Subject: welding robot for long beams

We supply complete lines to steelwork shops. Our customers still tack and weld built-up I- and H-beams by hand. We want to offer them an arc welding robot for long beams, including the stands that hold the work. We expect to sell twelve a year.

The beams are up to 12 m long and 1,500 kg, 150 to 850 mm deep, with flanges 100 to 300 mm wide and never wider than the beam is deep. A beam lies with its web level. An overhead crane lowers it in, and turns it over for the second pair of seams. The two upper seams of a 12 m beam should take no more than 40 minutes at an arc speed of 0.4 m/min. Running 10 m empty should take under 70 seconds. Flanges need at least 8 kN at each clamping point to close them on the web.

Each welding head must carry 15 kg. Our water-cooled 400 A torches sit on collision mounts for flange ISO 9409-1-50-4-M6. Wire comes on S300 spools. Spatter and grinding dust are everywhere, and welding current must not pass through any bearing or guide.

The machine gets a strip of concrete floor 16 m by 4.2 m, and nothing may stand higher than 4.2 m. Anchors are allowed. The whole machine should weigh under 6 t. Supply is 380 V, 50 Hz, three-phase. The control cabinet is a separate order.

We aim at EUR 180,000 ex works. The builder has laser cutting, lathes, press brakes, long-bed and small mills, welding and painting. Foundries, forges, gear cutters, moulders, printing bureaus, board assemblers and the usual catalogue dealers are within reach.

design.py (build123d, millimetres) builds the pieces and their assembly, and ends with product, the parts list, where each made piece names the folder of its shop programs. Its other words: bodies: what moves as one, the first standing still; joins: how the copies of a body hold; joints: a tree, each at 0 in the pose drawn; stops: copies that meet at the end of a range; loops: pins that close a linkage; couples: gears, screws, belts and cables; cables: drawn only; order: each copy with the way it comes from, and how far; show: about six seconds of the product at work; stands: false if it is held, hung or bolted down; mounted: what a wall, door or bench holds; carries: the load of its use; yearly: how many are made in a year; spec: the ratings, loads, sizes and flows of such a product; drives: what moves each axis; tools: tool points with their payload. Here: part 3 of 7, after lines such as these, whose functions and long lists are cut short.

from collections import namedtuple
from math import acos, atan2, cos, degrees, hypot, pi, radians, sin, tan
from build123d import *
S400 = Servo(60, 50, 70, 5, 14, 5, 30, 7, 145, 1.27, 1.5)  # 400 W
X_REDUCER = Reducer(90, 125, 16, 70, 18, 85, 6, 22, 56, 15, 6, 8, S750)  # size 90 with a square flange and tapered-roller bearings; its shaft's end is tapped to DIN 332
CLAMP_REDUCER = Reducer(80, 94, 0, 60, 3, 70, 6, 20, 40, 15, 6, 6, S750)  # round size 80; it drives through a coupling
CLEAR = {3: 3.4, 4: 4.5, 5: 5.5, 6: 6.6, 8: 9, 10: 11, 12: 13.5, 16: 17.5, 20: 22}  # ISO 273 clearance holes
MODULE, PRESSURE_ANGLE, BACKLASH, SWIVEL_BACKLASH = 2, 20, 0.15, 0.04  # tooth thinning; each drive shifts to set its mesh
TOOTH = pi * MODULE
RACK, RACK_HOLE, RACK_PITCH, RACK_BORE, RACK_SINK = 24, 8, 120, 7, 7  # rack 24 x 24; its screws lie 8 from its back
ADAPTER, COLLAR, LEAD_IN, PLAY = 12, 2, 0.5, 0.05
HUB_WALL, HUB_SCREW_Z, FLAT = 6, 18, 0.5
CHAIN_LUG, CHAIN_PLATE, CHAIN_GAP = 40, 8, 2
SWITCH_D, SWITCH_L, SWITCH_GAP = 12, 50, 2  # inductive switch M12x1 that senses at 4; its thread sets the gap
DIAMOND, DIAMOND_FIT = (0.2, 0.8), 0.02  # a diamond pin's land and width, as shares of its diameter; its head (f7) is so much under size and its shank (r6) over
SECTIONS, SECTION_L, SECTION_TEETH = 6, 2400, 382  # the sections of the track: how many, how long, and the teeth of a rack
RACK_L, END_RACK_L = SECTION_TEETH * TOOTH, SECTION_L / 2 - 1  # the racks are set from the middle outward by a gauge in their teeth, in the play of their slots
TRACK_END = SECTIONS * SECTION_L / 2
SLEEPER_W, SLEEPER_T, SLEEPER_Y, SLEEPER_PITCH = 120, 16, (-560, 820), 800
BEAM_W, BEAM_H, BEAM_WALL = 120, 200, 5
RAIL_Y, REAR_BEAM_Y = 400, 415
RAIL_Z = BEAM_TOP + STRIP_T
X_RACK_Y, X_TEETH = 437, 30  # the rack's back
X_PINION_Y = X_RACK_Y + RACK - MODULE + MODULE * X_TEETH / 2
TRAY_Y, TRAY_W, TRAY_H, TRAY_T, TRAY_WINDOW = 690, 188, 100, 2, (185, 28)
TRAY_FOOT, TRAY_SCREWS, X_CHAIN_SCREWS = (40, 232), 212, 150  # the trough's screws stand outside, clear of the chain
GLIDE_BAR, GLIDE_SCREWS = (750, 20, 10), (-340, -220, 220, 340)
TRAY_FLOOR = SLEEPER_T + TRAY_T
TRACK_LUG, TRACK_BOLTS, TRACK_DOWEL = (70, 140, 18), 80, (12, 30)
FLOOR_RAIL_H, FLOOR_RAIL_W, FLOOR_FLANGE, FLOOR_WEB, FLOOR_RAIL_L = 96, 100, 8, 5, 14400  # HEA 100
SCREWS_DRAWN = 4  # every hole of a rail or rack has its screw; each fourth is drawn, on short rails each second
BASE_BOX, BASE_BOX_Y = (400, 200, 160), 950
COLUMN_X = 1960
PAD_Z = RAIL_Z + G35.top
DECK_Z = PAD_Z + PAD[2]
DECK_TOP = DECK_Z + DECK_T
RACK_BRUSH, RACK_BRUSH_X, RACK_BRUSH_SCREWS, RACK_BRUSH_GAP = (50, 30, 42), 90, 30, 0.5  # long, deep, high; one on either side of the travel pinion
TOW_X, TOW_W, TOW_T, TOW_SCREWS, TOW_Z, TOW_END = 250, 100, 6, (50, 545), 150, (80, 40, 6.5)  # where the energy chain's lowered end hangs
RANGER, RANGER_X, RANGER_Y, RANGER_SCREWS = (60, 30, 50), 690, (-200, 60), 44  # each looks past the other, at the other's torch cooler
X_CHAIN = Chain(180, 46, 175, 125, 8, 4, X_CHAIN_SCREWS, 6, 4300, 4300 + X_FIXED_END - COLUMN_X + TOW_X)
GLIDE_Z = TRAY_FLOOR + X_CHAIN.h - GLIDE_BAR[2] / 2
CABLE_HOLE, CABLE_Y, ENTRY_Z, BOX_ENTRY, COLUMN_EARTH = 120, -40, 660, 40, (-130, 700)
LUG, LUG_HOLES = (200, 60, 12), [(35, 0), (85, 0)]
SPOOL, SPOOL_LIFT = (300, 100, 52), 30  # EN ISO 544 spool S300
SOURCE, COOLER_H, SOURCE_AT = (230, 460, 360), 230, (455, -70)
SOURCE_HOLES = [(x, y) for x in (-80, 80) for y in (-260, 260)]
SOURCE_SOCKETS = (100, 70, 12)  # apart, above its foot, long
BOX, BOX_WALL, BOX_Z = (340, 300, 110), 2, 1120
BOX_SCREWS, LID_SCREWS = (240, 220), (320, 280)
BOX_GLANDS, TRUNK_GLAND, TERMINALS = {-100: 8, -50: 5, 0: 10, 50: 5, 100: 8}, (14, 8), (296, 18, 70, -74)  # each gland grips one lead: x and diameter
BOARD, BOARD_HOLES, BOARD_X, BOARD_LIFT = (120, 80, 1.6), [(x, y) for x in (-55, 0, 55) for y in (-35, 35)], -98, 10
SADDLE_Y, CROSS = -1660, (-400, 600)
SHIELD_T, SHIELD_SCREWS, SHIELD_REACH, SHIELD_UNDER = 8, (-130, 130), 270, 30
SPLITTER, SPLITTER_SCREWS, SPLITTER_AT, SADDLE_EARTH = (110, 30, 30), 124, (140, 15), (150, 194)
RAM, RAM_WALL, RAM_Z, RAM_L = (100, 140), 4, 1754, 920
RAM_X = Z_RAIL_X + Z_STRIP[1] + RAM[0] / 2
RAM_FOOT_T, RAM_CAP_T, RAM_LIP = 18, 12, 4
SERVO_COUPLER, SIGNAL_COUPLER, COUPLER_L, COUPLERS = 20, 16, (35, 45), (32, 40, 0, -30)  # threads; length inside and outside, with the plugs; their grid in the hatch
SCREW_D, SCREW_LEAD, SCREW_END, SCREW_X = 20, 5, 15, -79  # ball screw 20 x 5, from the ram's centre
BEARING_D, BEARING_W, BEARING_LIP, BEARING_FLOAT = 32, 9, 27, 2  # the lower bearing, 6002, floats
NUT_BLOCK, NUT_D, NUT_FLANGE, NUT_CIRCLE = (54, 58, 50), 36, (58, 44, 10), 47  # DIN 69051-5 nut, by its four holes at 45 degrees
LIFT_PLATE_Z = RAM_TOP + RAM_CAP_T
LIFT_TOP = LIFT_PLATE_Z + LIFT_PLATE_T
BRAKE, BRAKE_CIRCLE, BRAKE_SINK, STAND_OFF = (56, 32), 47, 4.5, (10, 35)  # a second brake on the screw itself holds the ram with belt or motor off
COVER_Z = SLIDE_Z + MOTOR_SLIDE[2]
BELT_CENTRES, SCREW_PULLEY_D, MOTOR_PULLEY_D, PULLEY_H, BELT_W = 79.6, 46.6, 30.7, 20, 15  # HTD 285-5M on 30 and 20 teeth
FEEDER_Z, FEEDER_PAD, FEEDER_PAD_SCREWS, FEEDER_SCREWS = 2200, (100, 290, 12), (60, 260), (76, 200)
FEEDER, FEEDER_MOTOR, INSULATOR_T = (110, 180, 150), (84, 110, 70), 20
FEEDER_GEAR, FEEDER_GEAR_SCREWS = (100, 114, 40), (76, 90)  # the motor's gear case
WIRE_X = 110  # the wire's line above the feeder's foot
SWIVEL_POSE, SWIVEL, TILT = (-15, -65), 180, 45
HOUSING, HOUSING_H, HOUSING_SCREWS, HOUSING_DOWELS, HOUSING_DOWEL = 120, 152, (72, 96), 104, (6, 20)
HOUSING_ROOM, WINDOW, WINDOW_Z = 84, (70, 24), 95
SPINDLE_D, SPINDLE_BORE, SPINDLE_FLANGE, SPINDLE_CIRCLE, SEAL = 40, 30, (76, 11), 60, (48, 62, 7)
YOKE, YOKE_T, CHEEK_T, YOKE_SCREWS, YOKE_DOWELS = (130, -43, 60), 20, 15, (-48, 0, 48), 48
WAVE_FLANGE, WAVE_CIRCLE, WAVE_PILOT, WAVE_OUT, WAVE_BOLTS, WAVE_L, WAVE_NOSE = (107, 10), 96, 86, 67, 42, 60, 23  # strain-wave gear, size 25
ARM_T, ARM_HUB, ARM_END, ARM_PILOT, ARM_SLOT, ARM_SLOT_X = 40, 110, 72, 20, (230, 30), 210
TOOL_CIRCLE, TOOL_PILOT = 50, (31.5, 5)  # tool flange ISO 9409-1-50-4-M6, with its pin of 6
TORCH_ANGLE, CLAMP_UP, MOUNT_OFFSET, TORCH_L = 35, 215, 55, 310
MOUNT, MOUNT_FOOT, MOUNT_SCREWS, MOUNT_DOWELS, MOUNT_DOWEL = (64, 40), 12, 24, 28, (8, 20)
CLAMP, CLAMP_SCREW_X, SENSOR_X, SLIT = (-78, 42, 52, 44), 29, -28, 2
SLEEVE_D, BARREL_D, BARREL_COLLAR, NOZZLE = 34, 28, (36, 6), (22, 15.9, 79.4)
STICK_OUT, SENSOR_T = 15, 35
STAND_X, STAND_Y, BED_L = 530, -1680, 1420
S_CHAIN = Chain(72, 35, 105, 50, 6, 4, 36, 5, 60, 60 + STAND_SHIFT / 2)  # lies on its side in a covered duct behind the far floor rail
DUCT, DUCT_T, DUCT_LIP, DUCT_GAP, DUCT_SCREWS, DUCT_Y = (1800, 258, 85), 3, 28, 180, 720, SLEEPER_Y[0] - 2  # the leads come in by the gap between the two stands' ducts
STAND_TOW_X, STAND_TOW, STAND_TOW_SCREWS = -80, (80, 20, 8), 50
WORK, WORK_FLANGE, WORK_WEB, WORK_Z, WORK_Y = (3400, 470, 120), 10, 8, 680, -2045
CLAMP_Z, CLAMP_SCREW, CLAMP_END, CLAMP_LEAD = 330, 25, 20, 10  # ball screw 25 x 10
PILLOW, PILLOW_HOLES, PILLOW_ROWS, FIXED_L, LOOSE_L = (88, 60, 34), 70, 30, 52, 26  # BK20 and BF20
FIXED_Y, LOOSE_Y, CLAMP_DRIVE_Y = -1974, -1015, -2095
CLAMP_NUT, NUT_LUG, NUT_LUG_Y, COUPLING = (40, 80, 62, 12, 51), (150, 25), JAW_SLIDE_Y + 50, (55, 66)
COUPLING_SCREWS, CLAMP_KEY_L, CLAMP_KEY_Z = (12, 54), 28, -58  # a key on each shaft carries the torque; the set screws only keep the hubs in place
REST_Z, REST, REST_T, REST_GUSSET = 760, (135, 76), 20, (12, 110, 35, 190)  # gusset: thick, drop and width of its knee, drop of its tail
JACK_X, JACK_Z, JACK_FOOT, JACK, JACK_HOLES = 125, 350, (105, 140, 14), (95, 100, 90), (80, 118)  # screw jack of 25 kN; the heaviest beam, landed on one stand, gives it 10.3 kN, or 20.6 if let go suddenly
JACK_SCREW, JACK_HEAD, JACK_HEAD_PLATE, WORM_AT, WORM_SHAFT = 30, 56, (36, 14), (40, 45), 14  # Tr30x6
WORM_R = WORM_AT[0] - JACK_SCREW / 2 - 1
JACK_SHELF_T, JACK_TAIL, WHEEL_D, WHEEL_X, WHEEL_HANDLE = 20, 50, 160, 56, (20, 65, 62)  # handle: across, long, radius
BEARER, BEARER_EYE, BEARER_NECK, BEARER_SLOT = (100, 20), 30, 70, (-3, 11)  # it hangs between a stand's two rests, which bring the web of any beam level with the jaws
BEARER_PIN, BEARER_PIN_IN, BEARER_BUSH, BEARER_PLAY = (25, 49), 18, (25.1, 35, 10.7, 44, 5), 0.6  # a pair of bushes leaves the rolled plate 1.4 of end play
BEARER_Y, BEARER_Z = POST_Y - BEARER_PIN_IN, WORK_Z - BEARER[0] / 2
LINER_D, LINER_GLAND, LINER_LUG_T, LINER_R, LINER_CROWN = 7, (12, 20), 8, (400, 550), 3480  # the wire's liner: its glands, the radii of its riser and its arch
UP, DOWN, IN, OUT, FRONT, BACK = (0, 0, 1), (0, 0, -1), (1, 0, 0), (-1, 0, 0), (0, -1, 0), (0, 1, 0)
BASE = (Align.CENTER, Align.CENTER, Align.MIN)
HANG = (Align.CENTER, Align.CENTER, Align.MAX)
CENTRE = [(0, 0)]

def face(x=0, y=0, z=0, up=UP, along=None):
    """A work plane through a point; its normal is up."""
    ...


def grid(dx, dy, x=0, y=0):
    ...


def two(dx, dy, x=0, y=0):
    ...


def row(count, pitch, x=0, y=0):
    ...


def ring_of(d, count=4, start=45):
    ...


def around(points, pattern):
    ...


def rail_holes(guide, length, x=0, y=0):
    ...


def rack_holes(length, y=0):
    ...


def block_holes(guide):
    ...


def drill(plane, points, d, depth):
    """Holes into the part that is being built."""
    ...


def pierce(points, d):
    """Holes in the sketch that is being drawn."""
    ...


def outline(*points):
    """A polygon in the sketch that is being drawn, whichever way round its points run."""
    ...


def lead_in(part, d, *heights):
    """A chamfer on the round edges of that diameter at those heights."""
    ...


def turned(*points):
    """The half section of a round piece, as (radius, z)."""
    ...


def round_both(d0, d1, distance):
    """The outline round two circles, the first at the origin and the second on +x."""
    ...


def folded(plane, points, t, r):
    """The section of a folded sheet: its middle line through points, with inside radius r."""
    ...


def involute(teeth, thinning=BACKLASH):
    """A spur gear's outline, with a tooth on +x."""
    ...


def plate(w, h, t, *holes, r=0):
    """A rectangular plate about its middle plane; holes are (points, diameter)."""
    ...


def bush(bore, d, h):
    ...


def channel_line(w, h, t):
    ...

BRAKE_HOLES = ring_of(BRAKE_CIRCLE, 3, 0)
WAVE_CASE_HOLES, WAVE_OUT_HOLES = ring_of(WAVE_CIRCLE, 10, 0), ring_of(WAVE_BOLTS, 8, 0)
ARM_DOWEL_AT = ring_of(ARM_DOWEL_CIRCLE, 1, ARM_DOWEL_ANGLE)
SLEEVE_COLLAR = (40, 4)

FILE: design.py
def make_bearer():
    """Carries the work whether the jaws are shut or open, at any depth of beam; its far eye is a slot, so that the rests may stand at different heights.
    Insulating bushes in both eyes keep the welding current out of the rests. x is along the bed"""
    (h, t), r, (near, far), bore = BEARER, BEARER_EYE, BEARER_SLOT, BEARER_BUSH[1] + BEARER_PLAY
    eyes, neck, sink = (-BEARER_Y, BEARER_Y + far), BEARER_Y - BEARER_NECK, -BEARER_PLAY / 2
    with BuildPart() as bearer:
        with BuildSketch():
            with BuildLine():
                for s, eye in zip((-1, 1), eyes):
                    ThreePointArc((eye, -r), (eye + s * r, 0), (eye, r))
                    Polyline((eye, s * r), (s * neck, s * h / 2), (-s * neck, s * h / 2), (eyes[s < 0], s * r))
            make_face()
            pierce([(eyes[0], sink)], bore)
            with Locations((BEARER_Y + (near + far) / 2, sink)):
                SlotCenterToCenter(far - near, bore, mode=Mode.SUBTRACT)
        extrude(amount=t / 2, both=True)
    return bearer.part


def make_board():
    """Fuses the 24 V, shows and passes on the limit switches, and switches the gas valve"""
    with BuildPart() as board:
        with BuildSketch():
            Rectangle(*BOARD[:2])
            pierce(BOARD_HOLES, 3.2)
        extrude(amount=BOARD[2])
    return board.part


# ================================================================ bought parts
CAP_HEAD = {3: (5.5, 2.5), 4: (7, 3), 5: (8.5, 4), 6: (10, 5), 8: (13, 6), 10: (16, 8)}  # ISO 4762: head, key
HEX_HEAD = {10: (16, 6.4), 12: (18, 7.5), 16: (24, 10), 20: (30, 12.5)}  # ISO 4017: across flats, height


def make_screw(d, length):
    with BuildPart() as screw:
        Cylinder(d / 2, length, align=HANG)
        Cylinder(CAP_HEAD[d][0] / 2, d, align=BASE)
        with BuildSketch(face(z=d)):
            RegularPolygon(CAP_HEAD[d][1] / 2, 6, major_radius=False)
        extrude(amount=-0.55 * d, mode=Mode.SUBTRACT)
    return screw.part


def make_bolt(d, length):
    with BuildPart() as bolt:
        Cylinder(d / 2, length, align=HANG)
        with BuildSketch():
            RegularPolygon(HEX_HEAD[d][0] / 2, 6, major_radius=False)
        extrude(amount=HEX_HEAD[d][1])
    return bolt.part


def make_set_screw(d, length):
    with BuildPart() as screw:
        Cylinder(d / 2, length, align=HANG)
        with BuildSketch():
            RegularPolygon(d / 4, 6, major_radius=False)
        extrude(amount=-0.6 * d, mode=Mode.SUBTRACT)
    return screw.part


def make_nut(h=6):
    """M12: thin to ISO 4035, or of full height to ISO 4032."""
    with BuildPart() as nut:
        with BuildSketch():
            RegularPolygon(9, 6, major_radius=False)
            pierce(CENTRE, 12)
        extrude(amount=h)
    return nut.part


def make_dowel(d, length):
    with BuildPart() as dowel:
        Cylinder(d / 2, length, align=BASE)
        chamfer(dowel.edges().filter_by(GeomType.CIRCLE), d / 10)
    return dowel.part


def make_diamond_pin(d, length, shank):
    """Its round shank is pressed in; its head is relieved to two lands on y, so it only clocks a piece whose pilot or round dowel lies on x"""
    land, width = [share * d for share in DIAMOND]
    crown = (d ** 2 - land ** 2) ** 0.5 / 2 * width / (width - land)
    with BuildSketch() as head:
        Polygon((width / 2, 0), (0, crown), (-width / 2, 0), (0, -crown), align=None)
        Circle((d - DIAMOND_FIT) / 2, mode=Mode.INTERSECT)
    with BuildPart() as pin:
        add(make_dowel(d + DIAMOND_FIT, length))
        with BuildSketch(face(z=shank)):
            Circle(d)
            add(head.sketch, mode=Mode.SUBTRACT)
        extrude(amount=length - shank, mode=Mode.SUBTRACT)
    return pin.part


def make_stand_off():
    """Hexagonal, with an M6 stud below and an M6 thread above."""
    flats, h = STAND_OFF
    with BuildPart() as pillar:
        with BuildSketch():
            RegularPolygon(flats / 2, 6, major_radius=False)
        extrude(amount=h)
        Cylinder(3, 12, align=HANG)
        drill(face(z=h), CENTRE, 6, 16)
    return pillar.part


def h_section(w, h, flange, web, plane):
    with BuildSketch(plane) as section:
        Rectangle(w, h)
        with Locations(*two(w / 2 + web / 2, 0)):
            Rectangle((w - web) / 2, h - 2 * flange, mode=Mode.SUBTRACT)
    return section.sketch


def make_floor_rail():
    with BuildPart() as rail:
        extrude(h_section(FLOOR_RAIL_W, FLOOR_RAIL_H, FLOOR_FLANGE, FLOOR_WEB, Plane.YZ), amount=FLOOR_RAIL_L / 2, both=True)
    return rail.part


def make_work():
    length, w, h = WORK
    with BuildPart() as work:
        extrude(h_section(h, w, WORK_FLANGE, WORK_WEB, face(up=IN, along=UP)), amount=length / 2, both=True)
    return work.part


def rail_section(g, play=0.0):
    w, h, waist = g.w / 2 + play, g.h + play, 0.41 * g.w + play
    side = [(w, 0), (w, 0.3 * g.h), (waist, 0.42 * g.h), (waist, 0.62 * g.h), (w, 0.74 * g.h), (w, h)]
    with BuildSketch(Plane.YZ) as section:
        outline(*side, *[(-y, z) for y, z in side[::-1]])
    return section.sketch


def make_rail(g, length):
    """The caps that shut its counterbores are left off"""
    with BuildPart() as rail:
        extrude(rail_section(g), amount=length / 2, both=True)
        drill(face(z=g.h), rail_holes(g, length), CLEAR[g.screw], g.h)
        drill(face(z=g.h), rail_holes(g, length), g.sink_d, g.sink)
    return rail.part


def make_block(g):
    """A runner block with its end seals; the origin is on the rail's foot."""
    with BuildPart() as block:
        with Locations((0, 0, g.gap)):
            Box(0.75 * g.block_l, g.block_w, g.top - g.gap, align=BASE)
            Box(g.block_l, g.block_w - 2, g.top - g.gap - 1, align=BASE)
        extrude(rail_section(g, PLAY), amount=g.block_l / 2, both=True, mode=Mode.SUBTRACT)
        drill(face(z=g.top), block_holes(g), g.screw, g.depth)
    return block.part


def make_rack(teeth, length, slot=0):
    """Along x, its back on y = 0 and its teeth toward +y."""
    slope, pitch_y = tan(radians(PRESSURE_ANGLE)), RACK - MODULE
    flank = [(-TOOTH / 4 - 1.25 * MODULE * slope, pitch_y - 1.25 * MODULE), (-TOOTH / 4 + MODULE * slope, RACK)]
    tooth = flank + [(-x, y) for x, y in flank[::-1]]
    with BuildPart() as rack:
        with BuildSketch():
            outline((-length / 2, 0), (-length / 2, flank[0][1]), *around(row(teeth, TOOTH), tooth), (length / 2, flank[0][1]), (length / 2, 0))
        extrude(amount=RACK)
        for d, depth in ((RACK_BORE, RACK), (11, RACK_SINK)):
            with BuildSketch(face(z=RACK)), Locations(*rack_holes(length, RACK_HOLE)):
                SlotCenterToCenter(slot, d) if slot else Circle(d / 2)
            extrude(amount=-depth, mode=Mode.SUBTRACT)
    return rack.part


def key_top(r):
    return r.shaft / 2 + 0.4 * r.key


def key(r, low, high, mode=Mode.ADD):
    """A DIN 6885 key toward +x on the shaft that is being built, or its keyway in the hub."""
    with Locations((0, 0, low)):
        Box(key_top(r) + 0.2 * (mode == Mode.SUBTRACT), r.key, high - low, align=(Align.MIN, Align.CENTER, Align.MIN), mode=mode)


def flat(d, low, high):
    """A flat toward +y for a set screw."""
    with Locations((0, d / 2 - FLAT, low)):
        Box(d, 2 * FLAT, high - low, align=(Align.CENTER, Align.MIN, Align.MIN), mode=Mode.SUBTRACT)


def make_pinion(r, teeth, width, thinning=BACKLASH):
    """It sits on its reducer's shaft, against the collar; z is from the reducer's face."""
    end, collar = r.reach + 1, r.spigot + COLLAR
    with BuildPart() as pinion:
        extrude(involute(teeth, thinning).moved(Pos(0, 0, end - width)), amount=width, dir=UP)
        with Locations((0, 0, collar)):
            Cylinder(0.9 * r.shaft, end - width - collar, align=BASE)
        drill(face(z=end), CENTRE, r.shaft, end)
        key(r, 0, end, Mode.SUBTRACT)
    return pinion.part


def servo_inside(s, play):
    """Shaft, magnets, brake disc and code disc, as a half section."""
    shaft, l = s.shaft / 2 + play, s.length
    discs = ((0.12, 0.5, 0.24), (0.62, 0.66, 0.36), (0.86, 0.88, 0.28))
    steps = [p for a, b, r in discs for p in ((shaft, play - a * l), (r * s.frame + 6 * play, play - a * l), (r * s.frame + 6 * play, -b * l - play), (shaft, -b * l - play))]
    return turned((0, s.reach), (shaft, s.reach), *steps, (shaft, -0.92 * l - play), (0, -0.92 * l - play))


def plug_at(s):
    """Where a servo's lead leaves its angled plug, toward the rear."""
    return s.frame / 2 + 10, 0, -0.8 * s.length


def make_servo(s):
    """Stator, brake and encoder in their case; the shaft points to +z, the plug lies on +x."""
    with BuildPart() as servo:
        with BuildSketch():
            RectangleRounded(s.frame, s.frame, s.frame / 16)
            pierce(ring_of(s.circle), CLEAR[s.screw])
        extrude(amount=-s.flange)
        for side, a, b in ((s.frame, s.flange, 0.56 * s.length), (s.frame - 1, 0.56 * s.length, 0.78 * s.length), (s.frame - 3, 0.78 * s.length, s.length)):
            with BuildSketch(face(z=-a)):
                Rectangle(side, side)
                with Locations(*grid(s.frame, s.frame)):
                    notch = s.frame - s.circle * cos(pi / 4) + CAP_HEAD[s.screw][0] + 1.5
                    RectangleRounded(notch, notch, s.screw * 0.8, mode=Mode.SUBTRACT)
            extrude(amount=a - b)
        Cylinder(s.pilot / 2, 3, align=BASE)
        lead_in(servo, s.pilot, 3)
        with Locations((s.frame / 2 - 2, 0, plug_at(s)[2])):
            Box(22, 18, 28, align=(Align.MIN, Align.CENTER, Align.MIN))
        revolve(servo_inside(s, PLAY), Axis.Z, mode=Mode.SUBTRACT)
    return servo.part


def make_rotor(s):
    with BuildPart() as rotor:
        revolve(servo_inside(s, 0), Axis.Z)
        key(s, 7, s.reach - 3)
    return rotor.part


def motor_adapter(s, z):
    """The square flange at the back of a gear, with the motor's tapped holes."""
    with BuildSketch(face(z=z)) as flange:
        RectangleRounded(s.frame, s.frame, s.frame / 16)
        pierce(ring_of(s.circle), s.screw)
    return flange.sketch


def make_reducer(r):
    """The case; its face is z = 0 and its shaft points to +z."""
    back, s = face(z=-r.length, up=DOWN), r.servo
    with BuildPart() as case:
        Cylinder(r.d / 2 - 1, r.length, align=HANG)
        Cylinder(r.pilot / 2, r.spigot, align=BASE)
        lead_in(case, r.pilot, r.spigot)
        if r.flange:
            with BuildSketch():
                RectangleRounded(r.d, r.d, r.d / 10)
            extrude(amount=-r.flange)
        extrude(motor_adapter(s, -r.length), amount=ADAPTER)
        drill(back, ring_of(s.circle), s.screw, ADAPTER + 3)
        drill(back, CENTRE, s.pilot, 3.5)
        drill(back, CENTRE, s.shaft + 2 * HUB_WALL + 4, 0.7 * r.length)
        drill(face(z=-0.3 * r.length), CENTRE, r.d - 14, 0.3 * r.length)
        drill(face(z=r.spigot), CENTRE, r.shaft + 5 + 2 * PLAY, r.spigot + r.length / 2)
        if r.shift:
            drill(face(), ring_of(r.circle), CLEAR[r.screw] + r.shift, r.flange)
        else:
            drill(face(), ring_of(r.circle), r.screw, 13)
        drill(face(0, r.d / 2, HUB_SCREW_Z - r.length, BACK), CENTRE, 6, r.d / 2)
    return case.part


def make_reducer_output(r):
    """Planet carrier, shaft and key."""
    collar, journal, carrier = r.spigot + COLLAR, r.shaft / 2 + 2.5, r.d / 2 - 8
    with BuildPart() as output:
        revolve(turned((0, r.reach), (r.shaft / 2 - LEAD_IN, r.reach), (r.shaft / 2, r.reach - LEAD_IN), (r.shaft / 2, collar), (journal, collar), (journal, -0.3 * r.length - PLAY),
                       (carrier, -0.3 * r.length - PLAY), (carrier, -0.45 * r.length), (0, -0.45 * r.length)), Axis.Z)
        key(r, collar + 3, r.reach - 3)
        drill(face(z=r.reach), CENTRE, r.end, 3 * r.end)
    return output.part


def hub_screw(s, back):
    """Where the set screw of a gear's input hub stands."""
    return face(0, s.shaft / 2 + HUB_WALL, back + HUB_SCREW_Z, BACK)


def gear_input(s, back, tip, d):
    """A keyed hub for the motor's shaft, and the sun wheel or wave generator of diameter d that it turns."""
    bore, r, hub = s.shaft / 2, s.shaft / 2 + HUB_WALL, back + s.reach + 2
    with BuildPart() as piece:
        revolve(turned((bore, back + 5), (r, back + 5), (r, hub), (d / 2, hub), (d / 2, tip), (0, tip), (0, hub - 1), (bore, hub - 1)), Axis.Z)
        key(s, back, hub - 1, Mode.SUBTRACT)
        drill(hub_screw(s, back), CENTRE, 4, r)
    return piece.part


def make_reducer_input(r):
    return gear_input(r.servo, -r.length, -0.45 * r.length - 0.5, r.d / 5)


def make_wave_case():
    """Circular spline, cross-roller bearing and seal; z = 0 is the face of its flange."""
    back = face(z=-WAVE_L, up=DOWN)
    with BuildPart() as case:
        Cylinder(40, WAVE_L - ADAPTER, align=HANG)
        Cylinder(WAVE_FLANGE[0] / 2, WAVE_FLANGE[1], align=HANG)
        Cylinder(WAVE_PILOT / 2, CHEEK_T + 2, align=BASE)
        lead_in(case, WAVE_PILOT, CHEEK_T + 2)
        extrude(motor_adapter(S400, -WAVE_L), amount=ADAPTER)
        drill(back, CENTRE, S400.pilot, 3.5)
        drill(back, CENTRE, 46, WAVE_L)
        drill(face(z=WAVE_NOSE), CENTRE, WAVE_OUT + 2 * PLAY, WAVE_NOSE + 30)
        drill(face(z=10 + PLAY), CENTRE, WAVE_OUT + 8, 8 + 2 * PLAY)
        drill(face(), WAVE_CASE_HOLES, CLEAR[5], WAVE_FLANGE[1])
        drill(face(0, 40, HUB_SCREW_Z - WAVE_L, BACK), CENTRE, 6, 40)
    return case.part


def make_wave_output():
    """Output flange and flexspline cup."""
    r = WAVE_OUT / 2
    with BuildPart() as output:
        revolve(turned((0, WAVE_NOSE + 4), (ARM_PILOT / 2, WAVE_NOSE + 4), (ARM_PILOT / 2, WAVE_NOSE), (r, WAVE_NOSE), (r, 10), (r + 3, 10), (r + 3, 2), (r, 2), (r, -29),
                       (r - 2, -29), (r - 2, 0), (0, 0)), Axis.Z)
        lead_in(output, ARM_PILOT, WAVE_NOSE + 4)
        drill(face(z=WAVE_NOSE), WAVE_OUT_HOLES, 8, 12)
        drill(face(z=WAVE_NOSE), ARM_DOWEL_AT, HOUSING_DOWEL[0], 8)
    return output.part


def make_wave_generator():
    return gear_input(S400, -WAVE_L, -16, WAVE_OUT - 5)


RING_WALL, RACE_FLOOR = 0.16, 0.11  # shares of a bearing's outside less its bore


def raceway(bore, d, w, play=0.0):
    """The inner ring's outside, from the top down; the balls that run in its groove are drawn as one band"""
    land, floor = [bore / 2 + share * (d - bore) + play for share in (RING_WALL, RACE_FLOOR)]
    low, high = 0.3 * w + play, 0.7 * w - play
    return [(land, high), (floor, high), (floor, low), (land, low)]


def make_inner_ring(bore, d, w):
    groove = raceway(bore, d, w)
    with BuildPart() as ring:
        revolve(turned((bore / 2, 0), (bore / 2, w), (groove[0][0], w), *groove, (groove[0][0], 0)), Axis.Z)
    return ring.part


def make_outer_ring(bore, d, w):
    """With the balls, the cage and the seals."""
    balls, lip = raceway(bore, d, w, PLAY), d / 2 - RING_WALL * (d - bore)
    with BuildPart() as ring:
        revolve(turned((balls[0][0], 0.5), (lip, 0.5), (lip, 0), (d / 2, 0), (d / 2, w), (lip, w), (lip, w - 0.5), (balls[0][0], w - 0.5), *balls), Axis.Z)
    return ring.part


def make_lock_nut(bore, d, h):
    with BuildPart() as nut:
        revolve(turned((bore / 2, 0), (d / 2 - h / 3, 0), (d / 2, h / 4), (d / 2, h), (bore / 2, h)), Axis.Z)
        with PolarLocations(d / 2, 4):
            Box(4, d / 8, h, align=BASE, mode=Mode.SUBTRACT)
    return nut.part


def make_seal():
    bore, d, h = SEAL
    with BuildPart() as seal:
        revolve(turned((bore / 2, 1), (bore / 2 + 1, 0), (d / 2, 0), (d / 2, h), (d / 2 - 2, h), (d / 2 - 2, 2), (bore / 2 + 2, 2), (bore / 2 + 2, h - 1), (bore / 2, h - 2)), Axis.Z)
    return seal.part


LOW_BEARING_Z = RAM_Z - RAM_FOOT_T + BEARING_FLOAT
PULLEY_Z, LIFT_THREAD_TOP = COVER_Z + 1, LIFT_TOP + 5
LIFT_KEY_L, LIFT_KEY_Z = 16, (LIFT_TOP + BRAKE[1] / 2 + 2, PULLEY_Z + PULLEY_H / 2)


def make_bearing_spring():
    """Presses the floating bearing's outer ring with 80 N, whatever the ram's welded length; its waves are left off"""
    return bush(BEARING_LIP, BEARING_D - 0.5, BEARING_FLOAT)


def make_key(size, length):
    """DIN 6885 A; it lies along x, its top on z = 0."""
    with BuildPart() as piece:
        with BuildSketch():
            SlotOverall(length, size)
        extrude(amount=-size)
    return piece.part


LIFT_KEYS = [face(key_top(S400), 0, z, IN, UP).location for z in LIFT_KEY_Z]  # for the brake's hub and the pulley
CLAMP_KEY = face(key_top(CLAMP_REDUCER), 0, CLAMP_KEY_Z, IN, UP).location

def make_lift_screw():
    """z is from the floor."""
    end, r, seat, foot, top = SCREW_END / 2, SCREW_D / 2, LOW_BEARING_Z + BEARING_W, LOW_BEARING_Z - 1, PULLEY_Z + PULLEY_H
    with BuildPart() as screw:
        revolve(turned((0, foot), (end, foot), (end, seat), (r, seat), (r, LIFT_PLATE_Z), (end, LIFT_PLATE_Z), (end, LIFT_THREAD_TOP - LEAD_IN),
                       (S400.shaft / 2, LIFT_THREAD_TOP), (S400.shaft / 2, top), (0, top)), Axis.Z)
        lead_in(screw, SCREW_END, foot)
        lead_in(screw, S400.shaft, top)
        flat(S400.shaft, PULLEY_Z + 2, top)
        with Locations(*LIFT_KEYS):
            add(make_key(S400.key, LIFT_KEY_L), mode=Mode.SUBTRACT)
    return screw.part


def brake_inside(play):
    """Hub and friction disc, as a half section."""
    hub, disc, low, high = 11 + play, 19 + play, 16 - play, 20 + play
    return turned((0, 6 - play), (hub, 6 - play), (hub, low), (disc, low), (disc, high), (hub, high), (hub, BRAKE[1]), (0, BRAKE[1]))


def make_brake():
    """Magnet, springs and armature; it stands over the screw's lock nut."""
    d, h = BRAKE
    with BuildPart() as brake:
        Cylinder(d / 2, h, align=BASE)
        revolve(brake_inside(PLAY), Axis.Z, mode=Mode.SUBTRACT)
        drill(face(up=DOWN), CENTRE, BEARING_LIP, 6)
        drill(face(z=h), BRAKE_HOLES, CLEAR[4], h)
        drill(face(z=h), BRAKE_HOLES, 7.5, BRAKE_SINK)
    return brake.part


def make_brake_rotor():
    with BuildPart() as rotor:
        revolve(brake_inside(0), Axis.Z)
        drill(face(z=BRAKE[1]), CENTRE, S400.shaft, BRAKE[1])
        key(S400, 0, BRAKE[1], Mode.SUBTRACT)
    return rotor.part


def ball_nut(bore, d, length, flange, flats, t, holes):
    """The flange stands on z = 0, the body hangs below it."""
    with BuildPart() as nut:
        with BuildSketch():
            Circle(flange / 2)
            Rectangle(flats, flange, mode=Mode.INTERSECT)
            pierce(holes, CLEAR[6])
        extrude(amount=t)
        Cylinder(d / 2, length - t, align=HANG)
        drill(face(z=t), CENTRE, bore + 2 * PLAY, length)
    return nut.part


def make_lift_nut():
    return ball_nut(SCREW_D, NUT_D, 51, *NUT_FLANGE, ring_of(NUT_CIRCLE))


def make_clamp_nut():
    d, length, flange, t, circle = CLAMP_NUT
    return ball_nut(CLAMP_SCREW, d, length, flange, 48, t, ring_of(circle))


def pulley_screw(d):
    return face(0, d / 2, PULLEY_H / 2, BACK)


def make_pulley(d, flanged):
    """The teeth of pulleys and belt are left off"""
    side = (PULLEY_H - BELT_W - 1) / 2
    with BuildPart() as pulley:
        Cylinder(d / 2, PULLEY_H, align=BASE)
        if flanged:
            with Locations((0, 0, 0), (0, 0, PULLEY_H - side)):
                Cylinder(d / 2 + 2.5, side, align=BASE)
        drill(face(z=PULLEY_H), CENTRE, S400.shaft, PULLEY_H)
        key(S400, 0, PULLEY_H, Mode.SUBTRACT)
        drill(pulley_screw(d), CENTRE, 5, d / 2)
    return pulley.part


def make_belt():
    with BuildPart() as belt:
        with BuildSketch():
            add(round_both(SCREW_PULLEY_D + 3.4, MOTOR_PULLEY_D + 3.4, BELT_CENTRES))
            add(round_both(SCREW_PULLEY_D, MOTOR_PULLEY_D, BELT_CENTRES), mode=Mode.SUBTRACT)
        extrude(amount=BELT_W / 2, both=True)
    return belt.part


def chain_line(c, sag=None):
    """An energy chain's middle line, from its fixed end round the bend to its moving end; a long one's upper run sinks on to the lower."""
    end = c.upper + CHAIN_LUG / 2
    with BuildLine() as line:
        Line((c.lower + CHAIN_LUG / 2, -c.r), (0, -c.r))
        ThreePointArc((0, -c.r), (-c.r, 0), (0, c.r))
        FilletPolyline(*sag_line(c, sag), radius=sag[4]) if sag else Line((0, c.r), (end, c.r))
    return line.wire()


def sag_line(c, sag):
    glide, end = c.h - c.r + 0.2, TOW_Z - TRAY_FLOOR - c.h / 2 - c.r
    return [(0, c.r), (sag[0], c.r), (sag[1], glide), (c.upper - sag[2], glide), (c.upper - sag[3], end), (c.upper + CHAIN_LUG / 2, end)]


def make_chain(c, sag=None, divider=0, boss=0):
    """An energy chain; its bend lies about the y axis, above z = 0, and both runs go toward +x. It is drawn rigid, as it lies; in use it rolls after its moving end"""
    line, side = chain_line(c, sag), face(z=c.r + c.h / 2, up=FRONT)
    count = round(line.length / c.pitch)
    links = [Pos(line @ (k / count)) * Rot(0, 0, degrees(atan2((line % (k / count)).Y, (line % (k / count)).X))) for k in range(1, count)]
    with BuildPart() as chain:
        with BuildSketch(side.offset(c.w / 2 - c.wall)):
            trace(line, line_width=c.h)
            with Locations(links):
                Circle(c.h / 5, mode=Mode.SUBTRACT)
        extrude(amount=c.wall, dir=FRONT)
        mirror(about=Plane.XZ)
        with BuildSketch(side), Locations(links):
            with Locations(*two(0, c.h - c.bar - 2)):
                Rectangle(c.pitch / 3, c.bar)
            if divider:
                Rectangle(c.pitch / 2, divider)
        extrude(amount=c.w / 2 - c.wall, both=True)
        with Locations((c.lower, 0)):
            Box(CHAIN_LUG, c.w, c.bar, align=BASE)
            if boss:
                Box(CHAIN_LUG, c.w - 2 * c.wall, boss, align=HANG)
        drill(face(c.lower, z=c.bar), two(0, c.lugs), CLEAR[c.screw], c.bar + boss)
    return chain.part


def make_track_tray():
    """The chain's upper run glides in it on the lower run, with 2 of play each side. The cables come in under that level, by a window at a section's end,
    whose edge has a guard strip"""
    (w, h), sleepers = TRAY_WINDOW, row(3, SLEEPER_PITCH)
    with BuildPart() as tray:
        with BuildSketch(), Locations(*sleepers):
            Rectangle(*TRAY_FOOT)
        extrude(amount=TRAY_T)
        extrude(folded(Plane.YZ, channel_line(TRAY_W, TRAY_H, TRAY_T), TRAY_T, TRAY_T), amount=SECTION_L / 2, both=True)
        drill(face(z=TRAY_T), around(sleepers, two(0, TRAY_SCREWS) + two(0, X_CHAIN_SCREWS)), CLEAR[6], TRAY_T)
        with Locations(*[(x, TRAY_W / 2, TRAY_T + X_CHAIN.h / 2 - 2) for x, _ in two(SECTION_L, 0)]):
            Box(2 * w, 3 * TRAY_T, h, mode=Mode.SUBTRACT)
        drill(face(0, TRAY_W / 2, GLIDE_Z - SLEEPER_T, BACK), [(x - x / abs(x) * SECTION_L / 2, 0) for x in GLIDE_SCREWS], CLEAR[5], TRAY_W)
    return tray.part


def make_glide_bar():
    """Carries a chain's upper run over the gap between the two fixed ends; z = 0 lies on the trough's wall"""
    length, w, h = GLIDE_BAR
    with BuildPart() as bar:
        Box(length, h, w, align=HANG)
        chamfer(bar.edges().filter_by(Axis.Z), 3)
        drill(face(), [(x, 0) for x in GLIDE_SCREWS], 5, 14)
    return bar.part


def make_tow_end():
    """The side cheek of the travel chain's last link; the tow arm is screwed to it"""
    return plate(*TOW_END, (two(TOW_SCREWS[0], 0), 6))


def make_stand_chain_end():
    """The block on the upper cheek of the stand chain's last link; its top is z = 0"""
    with BuildPart() as end:
        Box(*STAND_TOW[:2], FLOOR_RAIL_H - DUCT_T - S_CHAIN.w - 0.5, align=HANG)
        drill(face(), two(STAND_TOW_SCREWS, 0), 6, 16)
    return end.part


def make_chain_end(c):
    """The bracket at the cross chain's moving end; its top is z = 0."""
    with BuildPart() as end:
        Box(CHAIN_LUG, c.w + 2 * CHAIN_GAP + 8, CHAIN_PLATE, align=HANG)
        with Locations(*two(0, c.w + 2 * CHAIN_GAP + 4)):
            Box(CHAIN_LUG, 4, CHAIN_PLATE + CHAIN_GAP + c.h, align=HANG)
        drill(face(), two(0, c.lugs), c.screw, CHAIN_PLATE)
    return end.part


def make_buffer(d, length, stud):
    with BuildPart() as buffer:
        Cylinder(d / 2, length, align=BASE)
        fillet(buffer.edges().sort_by(Axis.Z)[-1], d / 5)
        Cylinder(stud / 2, stud_length(stud), align=HANG)
    return buffer.part


def stud_length(stud):
    return {6: SHIELD_T, 8: 16}[stud]


def make_switch():
    """Its sensing face is z = 0, its lead leaves at the top."""
    with BuildPart() as switch:
        Cylinder(SWITCH_D / 2, SWITCH_L - 8, align=BASE)
        Cylinder(SWITCH_D / 2 - 1.5, SWITCH_L, align=BASE)
    return switch.part


def make_ranger():
    """A laser distance sensor that looks along +x; its lead leaves at the back."""
    l, w, h = RANGER
    with BuildPart() as ranger:
        Box(l, w, h, align=BASE)
        fillet(ranger.edges().filter_by(Axis.Z), 4)
        drill(face(l / 2, 0, h / 2, IN), two(0, 20), 14, 1)
        drill(face(z=h), two(RANGER_SCREWS, 0), CLEAR[5], h)
    return ranger.part


def make_rack_brush():
    """It hangs from z = 0, with its bristles toward -y; they are drawn short of the rack, and in use reach 5 further, to the roots of its teeth"""
    l, w, h = RACK_BRUSH
    with BuildPart() as brush:
        Box(l, w, h, align=HANG)
        with Locations((0, -w / 2, RAIL_Z + X_REDUCER.plate - PAD_Z)):
            Box(l - 6, X_PINION_Y - w / 2 - X_RACK_Y - RACK - RACK_BRUSH_GAP, RACK, align=(Align.CENTER, Align.MAX, Align.MIN))
        drill(face(), two(RACK_BRUSH_SCREWS, 0), CLEAR[5], h)
    return brush.part


def make_grommet(hole, wall):
    with BuildPart() as grommet:
        r = hole / 2
        revolve(turned((r - 3, 3), (r + 4, 3), (r + 4, 0), (r, 0), (r, -wall), (r + 2, -wall), (r, -wall - 3), (r - 3, -wall - 3)), Axis.Z)
    return grommet.part


def make_coupler(d):
    """A bulkhead coupler with a keyed plug screwed on to each end; its collar lies on z = 0."""
    r, (inside, outside) = d / 2, COUPLER_L
    with BuildPart() as coupler:
        revolve(turned((0, -inside), (r - 1, -inside), (r - 1, -8), (r, -8), (r, 0), (r + 3, 0), (r + 3, 4), (r, 4), (r, 10), (r + 2, 10), (r + 2, 24), (r, 24), (r - 2, outside), (0, outside)), Axis.Z)
    return coupler.part


def make_liner_gland():
    """Its cap squeezes the liner; its hexagon lies on z = 0."""
    d, h = LINER_GLAND
    with BuildPart() as gland:
        revolve(turned((0, -LINER_LUG_T), (d / 2, -LINER_LUG_T), (d / 2, 8), (d / 2 + 1.5, 8), (d / 2 + 1.5, h - 3), (d / 2 - 1, h), (0, h)), Axis.Z)
        with BuildSketch():
            RegularPolygon(d / 2 + 1.5, 6, major_radius=False)
        extrude(amount=5)
        drill(face(z=h), CENTRE, LINER_D, h + LINER_LUG_T)
    return gland.part


def make_housing_plug():
    """Shuts the swivel housing's window; its body is 0.4 larger than that."""
    with BuildPart() as plug:
        for grow, amount in ((0.4, -8), (6, 2)):
            with BuildSketch():
                SlotOverall(WINDOW[0] + grow, WINDOW[1] + grow, rotation=90)
            extrude(amount=amount)
    return plug.part


SPLITTER_PORTS = (-39, -13, 13, 39)


def make_splitter():
    """A box of four M12 sockets for switches, valve and brake; its trunk lead leaves at the end."""
    l, w, h = SPLITTER
    with BuildPart() as splitter:
        with BuildSketch():
            RectangleRounded(l, w, 8)
        extrude(amount=h)
        with BuildSketch():
            SlotCenterToCenter(SPLITTER_SCREWS, 16)
            pierce(two(SPLITTER_SCREWS, 0), CLEAR[4])
        extrude(amount=6)
        with Locations(*[(x, 0, h) for x in SPLITTER_PORTS]):
            Cylinder(7.5, 10, align=BASE)
    return splitter.part


def make_base_box():
    """The sockets on its top take the cabinet's cables."""
    with BuildPart() as box:
        Box(*BASE_BOX, align=BASE)
        fillet(box.edges().filter_by(Axis.Z), 10)
        with Locations(*[(x, y, BASE_BOX[2]) for x, y in row(4, 90)]):
            Box(45, 120, 30, align=BASE)
    return box.part


BOARD_POSTS = around([(BOARD_X, 0)], BOARD_HOLES)


def make_junction_box():
    """Its floor lies on z = 0; five glands point to -y, and one with two holes into the column."""
    w, h, d = BOX
    with BuildPart() as box:
        with BuildSketch():
            RectangleRounded(w, h, 8)
        extrude(amount=d)
        with BuildSketch(face(z=BOX_WALL)):
            RectangleRounded(w - 2 * BOX_WALL, h - 2 * BOX_WALL, 6)
            with Locations(*grid(w, h)):
                RectangleRounded(34, 34, 6, mode=Mode.SUBTRACT)
        extrude(amount=d, mode=Mode.SUBTRACT)
        with Locations(*BOARD_POSTS):
            Cylinder(3.5, BOARD_LIFT, align=BASE)
        with Locations((0, TERMINALS[3])):
            Box(*TERMINALS[:3], align=BASE)
        for x, lead in BOX_GLANDS.items():
            with Locations(face(x, -h / 2, d / 2, FRONT)):
                Cylinder(lead / 2 + 6, 20, align=BASE)
            drill(face(x, -h / 2 - 20, d / 2, FRONT), CENTRE, lead + 0.4, 20 + BOX_WALL)
        drill(face(z=BOARD_LIFT), BOARD_POSTS, 3, 8)
        drill(face(z=BOX_WALL), grid(*BOX_SCREWS), CLEAR[6], BOX_WALL)
        Cylinder(BOX_ENTRY / 2 - 2, 16, align=HANG)
        drill(face(z=BOX_WALL), two(TRUNK_GLAND[0], 0), TRUNK_GLAND[1] + 0.4, 16 + BOX_WALL)
        drill(face(z=d), grid(*LID_SCREWS), 4, 12)
    return box.part


def make_junction_lid():
    return plate(*BOX[:2], BOX_WALL, (grid(*LID_SCREWS), CLEAR[4]), r=8)


def louvres(w, z, count):
    """Air slots in both sides of the case that is being built."""
    with Locations(*[(x, y, z) for x in (-w / 2, w / 2) for y, _ in row(count, 24, 110)]):
        Box(6, 10, 120, mode=Mode.SUBTRACT)


def make_cooler():
    w, l, _ = SOURCE
    with BuildPart() as cooler:
        Box(w, l, COOLER_H, align=BASE)
        fillet(cooler.edges().filter_by(Axis.Z), 15)
        louvres(w, COOLER_H / 2, 8)
        with BuildSketch():
            with Locations(*two(2 * SOURCE_HOLES[-1][0], 0)):
                Rectangle(40, l + 90)
            pierce(SOURCE_HOLES, CLEAR[8])
        extrude(amount=5)
    return cooler.part


SOURCE_PANEL, SOURCE_SERVICE = (100, 90, -55, 275), (60, 245)  # wide, high, x, z; x, z


def make_source():
    w, l, h = SOURCE
    with BuildPart() as source:
        Box(w, l, h, align=BASE)
        fillet(source.edges().filter_by(Axis.Y).group_by(Axis.Z)[-1], 20)
        louvres(w, h / 3, 8)
        with Locations(face(0, l / 2, SOURCE_SOCKETS[1], BACK)), Locations(*two(SOURCE_SOCKETS[0], 0)):
            Cylinder(18, SOURCE_SOCKETS[2], align=BASE)
    return source.part


def make_source_socket():
    """The round service socket in the source's front, with its cap."""
    with BuildPart() as socket:
        revolve(turned((0, 0), (28, 0), (28, 6), (20, 8), (20, 3), (0, 3)), Axis.Z)
    return socket.part


def make_source_panel():
    with BuildPart() as panel:
        with BuildSketch():
            RectangleRounded(*SOURCE_PANEL[:2], 8)
        extrude(amount=6)
        with Locations(*[(x, y, 6) for x, y in two(50, 0, y=-22)]):
            Cylinder(10, 12, align=BASE)
    return panel.part


LUG_PITCH, LUG_CENTRE = LUG_HOLES[1][0] - LUG_HOLES[0][0], (LUG_HOLES[0][0] + LUG_HOLES[1][0]) / 2


def lug_foot():
    """The foot by which a fitting is screwed to a lug."""
    with BuildSketch() as foot:
        SlotCenterToCenter(LUG_PITCH, 30)
        pierce(two(LUG_PITCH, 0), CLEAR[6])
    return foot.sketch


def make_regulator():
    """Body, two gauges and a flow tube; z points away from the column, y up."""
    with BuildPart() as regulator:
        extrude(lug_foot(), amount=6)
        Cylinder(16, 50, align=BASE)
        with Locations((0, 0, 50)):
            Cylinder(18, 30, align=BASE)
            with Locations((0, 0, 14)):
                Cylinder(9, 230, rotation=(0, 90, 0))
                with Locations((0, -85, 0)):
                    Cylinder(14, 150, rotation=(90, 0, 0))
            with Locations(*two(160, 0, y=25)):
                Cylinder(32, 28, align=BASE)
    return regulator.part


def make_stop_box():
    with BuildPart() as box:
        with BuildSketch():
            RectangleRounded(72, 130, 8)
        extrude(amount=55)
        drill(face(z=55), two(LUG_PITCH, 0), 12, 49)
        drill(face(z=55), two(LUG_PITCH, 0), CLEAR[6], 55)
    return box.part


def make_stop_button():
    with BuildPart() as button:
        revolve(turned((0, 0), (12, 0), (12, 14), (20, 16), (20, 24), (14, 29), (0, 30)), Axis.Z)
    return button.part


def make_spool_hub():
    with BuildPart() as hub:
        extrude(lug_foot(), amount=6)
        revolve(turned((0, 0), (15, 0), (15, SPOOL_LIFT - 6), (18, SPOOL_LIFT - 6), (18, SPOOL_LIFT), (15, SPOOL_LIFT), (15, SPOOL_LIFT + SPOOL[1] + 16), (0, SPOOL_LIFT + SPOOL[1] + 16)), Axis.Z)
    return hub.part


def make_spool():
    """With its adapter for the hub."""
    r, w = SPOOL[0] / 2, SPOOL[1]
    with BuildPart() as spool:
        revolve(turned((15.2, 0), (r, 0), (r, 5), (r - 12, 5), (r - 12, w - 5), (r, w - 5), (r, w), (15.2, w)), Axis.Z)
    return spool.part


FEEDER_SEAT = face(-FEEDER[0] / 2, 0, FEEDER_MOTOR[2], OUT)


def make_feeder():
    """Its foot lies on z = 0; the wire runs down along -y, and the rolls lie open toward +x."""
    w, l, h = FEEDER
    with BuildPart() as feeder:
        with BuildSketch():
            RectangleRounded(FEEDER_PAD[0], FEEDER_SCREWS[1] + 24, 8)
            pierce(grid(*FEEDER_SCREWS), CLEAR[6])
        extrude(amount=8)
        with BuildSketch(Plane.YZ) as shape:
            outline((-l / 2, 8), (l / 2, 8), (l / 2, h - 15), (l / 2 - 30, h + 15), (30 - l / 2, h + 15), (-l / 2, h - 15))
        extrude(amount=w / 2, both=True)
        with Locations(face(0, -l / 2, WIRE_X, FRONT)):
            Cylinder(22, 35, align=BASE)  # Euro socket
        with Locations(face(0, l / 2, WIRE_X, BACK)):
            Cylinder(8, 25, align=BASE)  # wire inlet
        with Locations(face(w / 2, 0, 0, IN)):
            with Locations((0, WIRE_X - 15)):
                Box(150, 110, 14, align=HANG, mode=Mode.SUBTRACT)
        with Locations(face(w / 2 - 14, 0, 0, IN)), Locations(*two(80, 0, y=WIRE_X + 15.1), *two(80, 0, y=WIRE_X - 15.1)):
            Cylinder(15, 12, align=BASE)  # feed and pressure rolls
        with Locations(*[(w / 4, y, h + 15) for y in (-40, 40)]):
            Cylinder(11, 30, align=BASE)  # pressure knobs
        drill(FEEDER_SEAT, grid(*FEEDER_GEAR_SCREWS), 6, 12)
    return feeder.part


def make_feeder_motor():
    d, length, _ = FEEDER_MOTOR
    with BuildPart() as motor:
        with BuildSketch():
            RectangleRounded(*FEEDER_GEAR[:2], 12)
            pierce(grid(*FEEDER_GEAR_SCREWS), CLEAR[6])
        extrude(amount=FEEDER_GEAR[2])
        Cylinder(d / 2, length, align=BASE)
        fillet(motor.edges().sort_by(Axis.Z)[-1], 6)
    return motor.part


def make_collision_mount():
    """Its foot fits the tool flange; a dowel and a diamond pin locate the torch clamp on its nose."""
    (d, h), (pilot, spigot) = MOUNT, TOOL_PILOT
    with BuildPart() as mount:
        revolve(turned((0, -spigot), (pilot / 2, -spigot), (pilot / 2, 0), (d / 2, 0), (d / 2, h - 14), (d / 2 - 8, h - 12), (d / 2 - 8, h - 8), (d / 2 - 10, h), (0, h)), Axis.Z)
        lead_in(mount, pilot, -spigot)
        drill(face(z=h), ring_of(TOOL_CIRCLE), CLEAR[6], h)
        drill(face(z=h), ring_of(TOOL_CIRCLE), 11, h - MOUNT_FOOT)
        drill(face(up=DOWN), ring_of(TOOL_CIRCLE, 1, 0), HOUSING_DOWEL[0], 10)
        drill(face(z=h), two(MOUNT_SCREWS, 0), 6, 10)
        drill(face(z=h), two(0, MOUNT_DOWELS), MOUNT_DOWEL[0], MOUNT_DOWEL[1] / 2)
    return mount.part


def make_torch():
    """From the wire's tip up: wire, contact tip, gas diffuser, neck, barrel and cable socket; the barrel's collar sets its length in the clamp."""
    neck = STICK_OUT + NOZZLE[2]
    with BuildPart() as torch:
        revolve(turned((0, 0), (0.6, 0), (0.6, STICK_OUT), (4, STICK_OUT + 2), (4, 45), (6, 45), (6, neck - 25), (NOZZLE[1] / 2, neck - 25), (NOZZLE[1] / 2, neck), (10, neck), (10, 140),
                       (BARREL_D / 2, 155), (BARREL_D / 2, TORCH_L - 20), (12, TORCH_L), (0, TORCH_L)), Axis.Z)
        with Locations((0, 0, CLAMP_UP + CLAMP[3] / 2 + SLEEVE_COLLAR[1])):
            Cylinder(BARREL_COLLAR[0] / 2, BARREL_COLLAR[1], align=BASE)
    return torch.part


def make_nozzle():
    d, bore, length = NOZZLE
    with BuildPart() as nozzle:
        revolve(turned((bore / 2, 0), (bore / 2 + 1.2, 0), (d / 2, 20), (d / 2, length), (bore / 2, length)), Axis.Z)
    return nozzle.part


def make_sensor():
    """Laser and camera, with a spatter shield; x and y are the clamp's x and z."""
    with BuildPart() as sensor:
        with BuildSketch():
            outline((-42, 25), (15, 25), (15, -50), (0, -85), (-42, -85))
            pierce(two(0, MOUNT_SCREWS, x=SENSOR_X), CLEAR[5])
        extrude(amount=-SENSOR_T)
        with Locations((-21, -92, 0)):
            Box(42, 14, 2, align=HANG)
    return sensor.part


def make_clamp_screw():
    """Along z, from the drive toward the far end; z = 0 is the middle of the fixed bearing."""
    end, r, far = CLAMP_END / 2, CLAMP_SCREW / 2, LOOSE_Y - FIXED_Y
    with BuildPart() as screw:
        revolve(turned((0, -76), (end, -76), (end, FIXED_L / 2 + 2), (r, FIXED_L / 2 + 2), (r, far - LOOSE_L / 2 - 2), (end, far - LOOSE_L / 2 - 2), (end, far + LOOSE_L / 2 + 2), (0, far + LOOSE_L / 2 + 2)), Axis.Z)
        lead_in(screw, CLAMP_END, -76, far + LOOSE_L / 2 + 2)
        flat(CLAMP_END, -76, -42)
        with Locations(CLAMP_KEY):
            add(make_key(CLAMP_REDUCER.key, CLAMP_KEY_L), mode=Mode.SUBTRACT)
    return screw.part


def pillow_rows(length):
    return two(PILLOW_HOLES, 0) if length == LOOSE_L else grid(PILLOW_HOLES, PILLOW_ROWS)


def make_pillow(length):
    """A bearing block; the origin is on its axis, which is y."""
    w, h, centre = PILLOW
    with BuildPart() as block:
        with BuildSketch(Plane.XZ):
            with Locations((0, -centre)):
                Rectangle(w, h - 10, align=(Align.CENTER, Align.MIN))
                Rectangle(52, h, align=(Align.CENTER, Align.MIN))
            Circle(15 + PLAY, mode=Mode.SUBTRACT)
        extrude(amount=length / 2, both=True)
        Cylinder(19, length / 2 + 2 * PLAY, rotation=(90, 0, 0), mode=Mode.SUBTRACT)
        drill(face(z=h - 10 - centre), pillow_rows(length), CLEAR[8], h)
    return block.part


def make_pillow_ring(length):
    """The inner rings, spacers and lock nut of a bearing block as one, along z"""
    with BuildPart() as ring:
        Cylinder(15, length + 4)
        Cylinder(18, length / 2)
        Cylinder(CLAMP_END / 2, length + 4, mode=Mode.SUBTRACT)
    return ring.part


def make_coupling():
    d, length = COUPLING
    with BuildPart() as coupling:
        revolve(turned((CLAMP_END / 2, 0), (d / 2, 0), (d / 2, 25), (d / 2 - 3, 25), (d / 2 - 3, length - 25), (d / 2, length - 25), (d / 2, length), (CLAMP_END / 2, length)), Axis.Z)
        key(CLAMP_REDUCER, 0, length, Mode.SUBTRACT)
        for z in COUPLING_SCREWS:
            drill(face(0, d / 2, z, BACK), CENTRE, 8, d / 2)
    return coupling.part


def make_jack():
    """The worm lies along x, on the -y side of the screw."""
    w, d, h = JACK
    worm = face(w / 2, -WORM_AT[0], WORM_AT[1], IN)
    with BuildPart() as jack:
        with BuildSketch():
            RectangleRounded(*JACK_FOOT[:2], 8)
            pierce(grid(*JACK_HOLES), CLEAR[10])
        extrude(amount=JACK_FOOT[2])
        with BuildSketch():
            RectangleRounded(w, d, 12)
        extrude(amount=h)
        with Locations((0, -WORM_AT[0], WORM_AT[1])):
            Cylinder(WORM_R + 4, 50, rotation=(0, 90, 0))
            Cylinder(WORM_R + PLAY, 40 + 2 * PLAY, rotation=(0, 90, 0), mode=Mode.SUBTRACT)
        drill(worm, CENTRE, WORM_SHAFT + 2 * PLAY, w)
        drill(face(z=h), CENTRE, JACK_SCREW + 2 * PLAY, h)
    return jack.part


def make_jack_screw():
    """It hangs from its head plate, whose top is z = 0."""
    with BuildPart() as screw:
        Cylinder(JACK_SCREW / 2, REST_Z - JACK_Z + JACK_TAIL, align=HANG)
        with BuildSketch():
            SlotCenterToCenter(JACK_HEAD, JACK_HEAD_PLATE[0])
            pierce(two(JACK_HEAD, 0), 8)
        extrude(amount=-JACK_HEAD_PLATE[1])
    return screw.part


def make_jack_worm():
    """Along z, from the jack's middle toward the hand wheel."""
    r = WORM_SHAFT / 2
    with BuildPart() as worm:
        revolve(turned((0, -JACK[0] / 2), (r, -JACK[0] / 2), (r, -20), (WORM_R, -20), (WORM_R, 20), (r, 20), (r, WHEEL_X + 20), (0, WHEEL_X + 20)), Axis.Z)
        flat(WORM_SHAFT, WHEEL_X, WHEEL_X + 20)
    return worm.part


WHEEL_HUB = WORM_SHAFT / 2 + 10
WHEEL_SCREW = face(0, WHEEL_HUB, 7, BACK)


def make_hand_wheel():
    """A disc wheel with a revolving handle, and a set screw in its hub."""
    r, bore = WHEEL_D / 2, WORM_SHAFT / 2
    with BuildPart() as wheel:
        revolve(turned((bore, 0), (WHEEL_HUB, 0), (WHEEL_HUB, 14), (r - 10, 20), (r - 10, 25), (WHEEL_HUB, 20), (bore, 20)), Axis.Z)
        with Locations((0, 0, 22)):
            Torus(r - 9, 9)
        d, length, crank = WHEEL_HANDLE
        with Locations((-crank, 0, 22)):
            Cylinder(d / 4, 14, align=BASE)
            with Locations((0, 0, 12)):
                Cone(0.4 * d, d / 2, length, align=BASE)
        drill(WHEEL_SCREW, CENTRE, 5, 12)
    return wheel.part


# ================================================================ where the copies stand: the left ones first, then the right ones
def at(x=0, y=0, z=0, up=UP, along=None):
    return face(x, y, z, up, along).location


def on(place, points, z=0):
    return [place * Pos(x, y, z) for x, y in points]


def under(place, points, z=0):
    return [place * Pos(x, y, -z) * Rot(180, 0, 0) for x, y in points]


def imaged(place, way, turn):
    """A place seen in a mirror across that way; the piece is turned over along its own axis turn, in which it is symmetric."""
    plane, n = Plane(place), Vector(way)
    image = lambda v: v - n * 2 * v.dot(n)
    return Plane(image(plane.origin), image(plane.x_dir) * (-1 if turn == "x" else 1), image(plane.z_dir) * (-1 if turn == "z" else 1)).location


def columns(places, turn="x", x=COLUMN_X):
    left = [Pos(-x, 0, 0) * p for p in (places if isinstance(places, list) else [places])]
    return left + [imaged(p, IN, turn) for p in left]


def stands(places, turn="x"):
    return columns(places, turn, STAND_X)


def bed_ends(places, turn="x"):
    """From the near end of the left stand, with y from the bed's middle, to both ends of both stands."""
    near = places if isinstance(places, list) else [places]
    return stands([Pos(0, STAND_Y, 0) * p for p in near + [imaged(p, BACK, turn) for p in near]], turn)


HEADS = [Pos(s * (RAM_X - COLUMN_X), SADDLE_Y, 0) * Rot(0, 0, angle) for s, angle in zip((1, -1), SWIVEL_POSE)]


def wrists(places):
    return [head * p for head in HEADS for p in (places if isinstance(places, list) else [places])]


def toward(angle):
    return cos(radians(angle)), sin(radians(angle)), 0


def drawn(points):
    return points[::SCREWS_DRAWN]


SECTION_X, JOINT_X = [[x for x, _ in row(count, SECTION_L)] for count in (SECTIONS, SECTIONS - 1)]
SLEEPER_X = [x for x, _ in around(row(SECTIONS, SECTION_L), row(3, SLEEPER_PITCH))]
LUG_SEATS = [(n, end, beam) for n in range(SECTIONS) for end in (-1, 1) for beam in (0, 1) if 0 <= n + end < SECTIONS]
LUG_Y = (-RAIL_Y + (BEAM_W + TRACK_LUG[0]) / 2, REAR_BEAM_Y - (BEAM_W + TRACK_LUG[0]) / 2)
TRACK_LUGS = [at(SECTION_X[n] + end * (SECTION_L - TRACK_LUG[2]) / 2, LUG_Y[beam], SLEEPER_T + BEAM_H / 2, IN if end < 0 else OUT) for n, end, beam in LUG_SEATS]
X_LENGTHS = [(x, SECTION_L) for x in JOINT_X] + [(s * (TRACK_END - SECTION_L / 4), SECTION_L / 2) for s in (-1, 1)]  # rails and racks bridge the sections' joints; half lengths end them
X_RAILS = [at(x, y, RAIL_Z) for x, _ in X_LENGTHS for y in (-RAIL_Y, RAIL_Y)]
X_RACKS = [at(x * RACK_L / SECTION_L, X_RACK_Y, RAIL_Z) for x, _ in X_LENGTHS]
GLIDE_BARS = [at(0, TRAY_Y + s * (TRAY_W / 2 - TRAY_T), GLIDE_Z, way) for s, way in ((-1, FRONT), (1, BACK))]
RANGERS = [columns(at(RANGER_X, y, DECK_TOP), "y")[k] for k, y in enumerate(RANGER_Y)]
X_SWITCH_Z = DECK_Z - 10
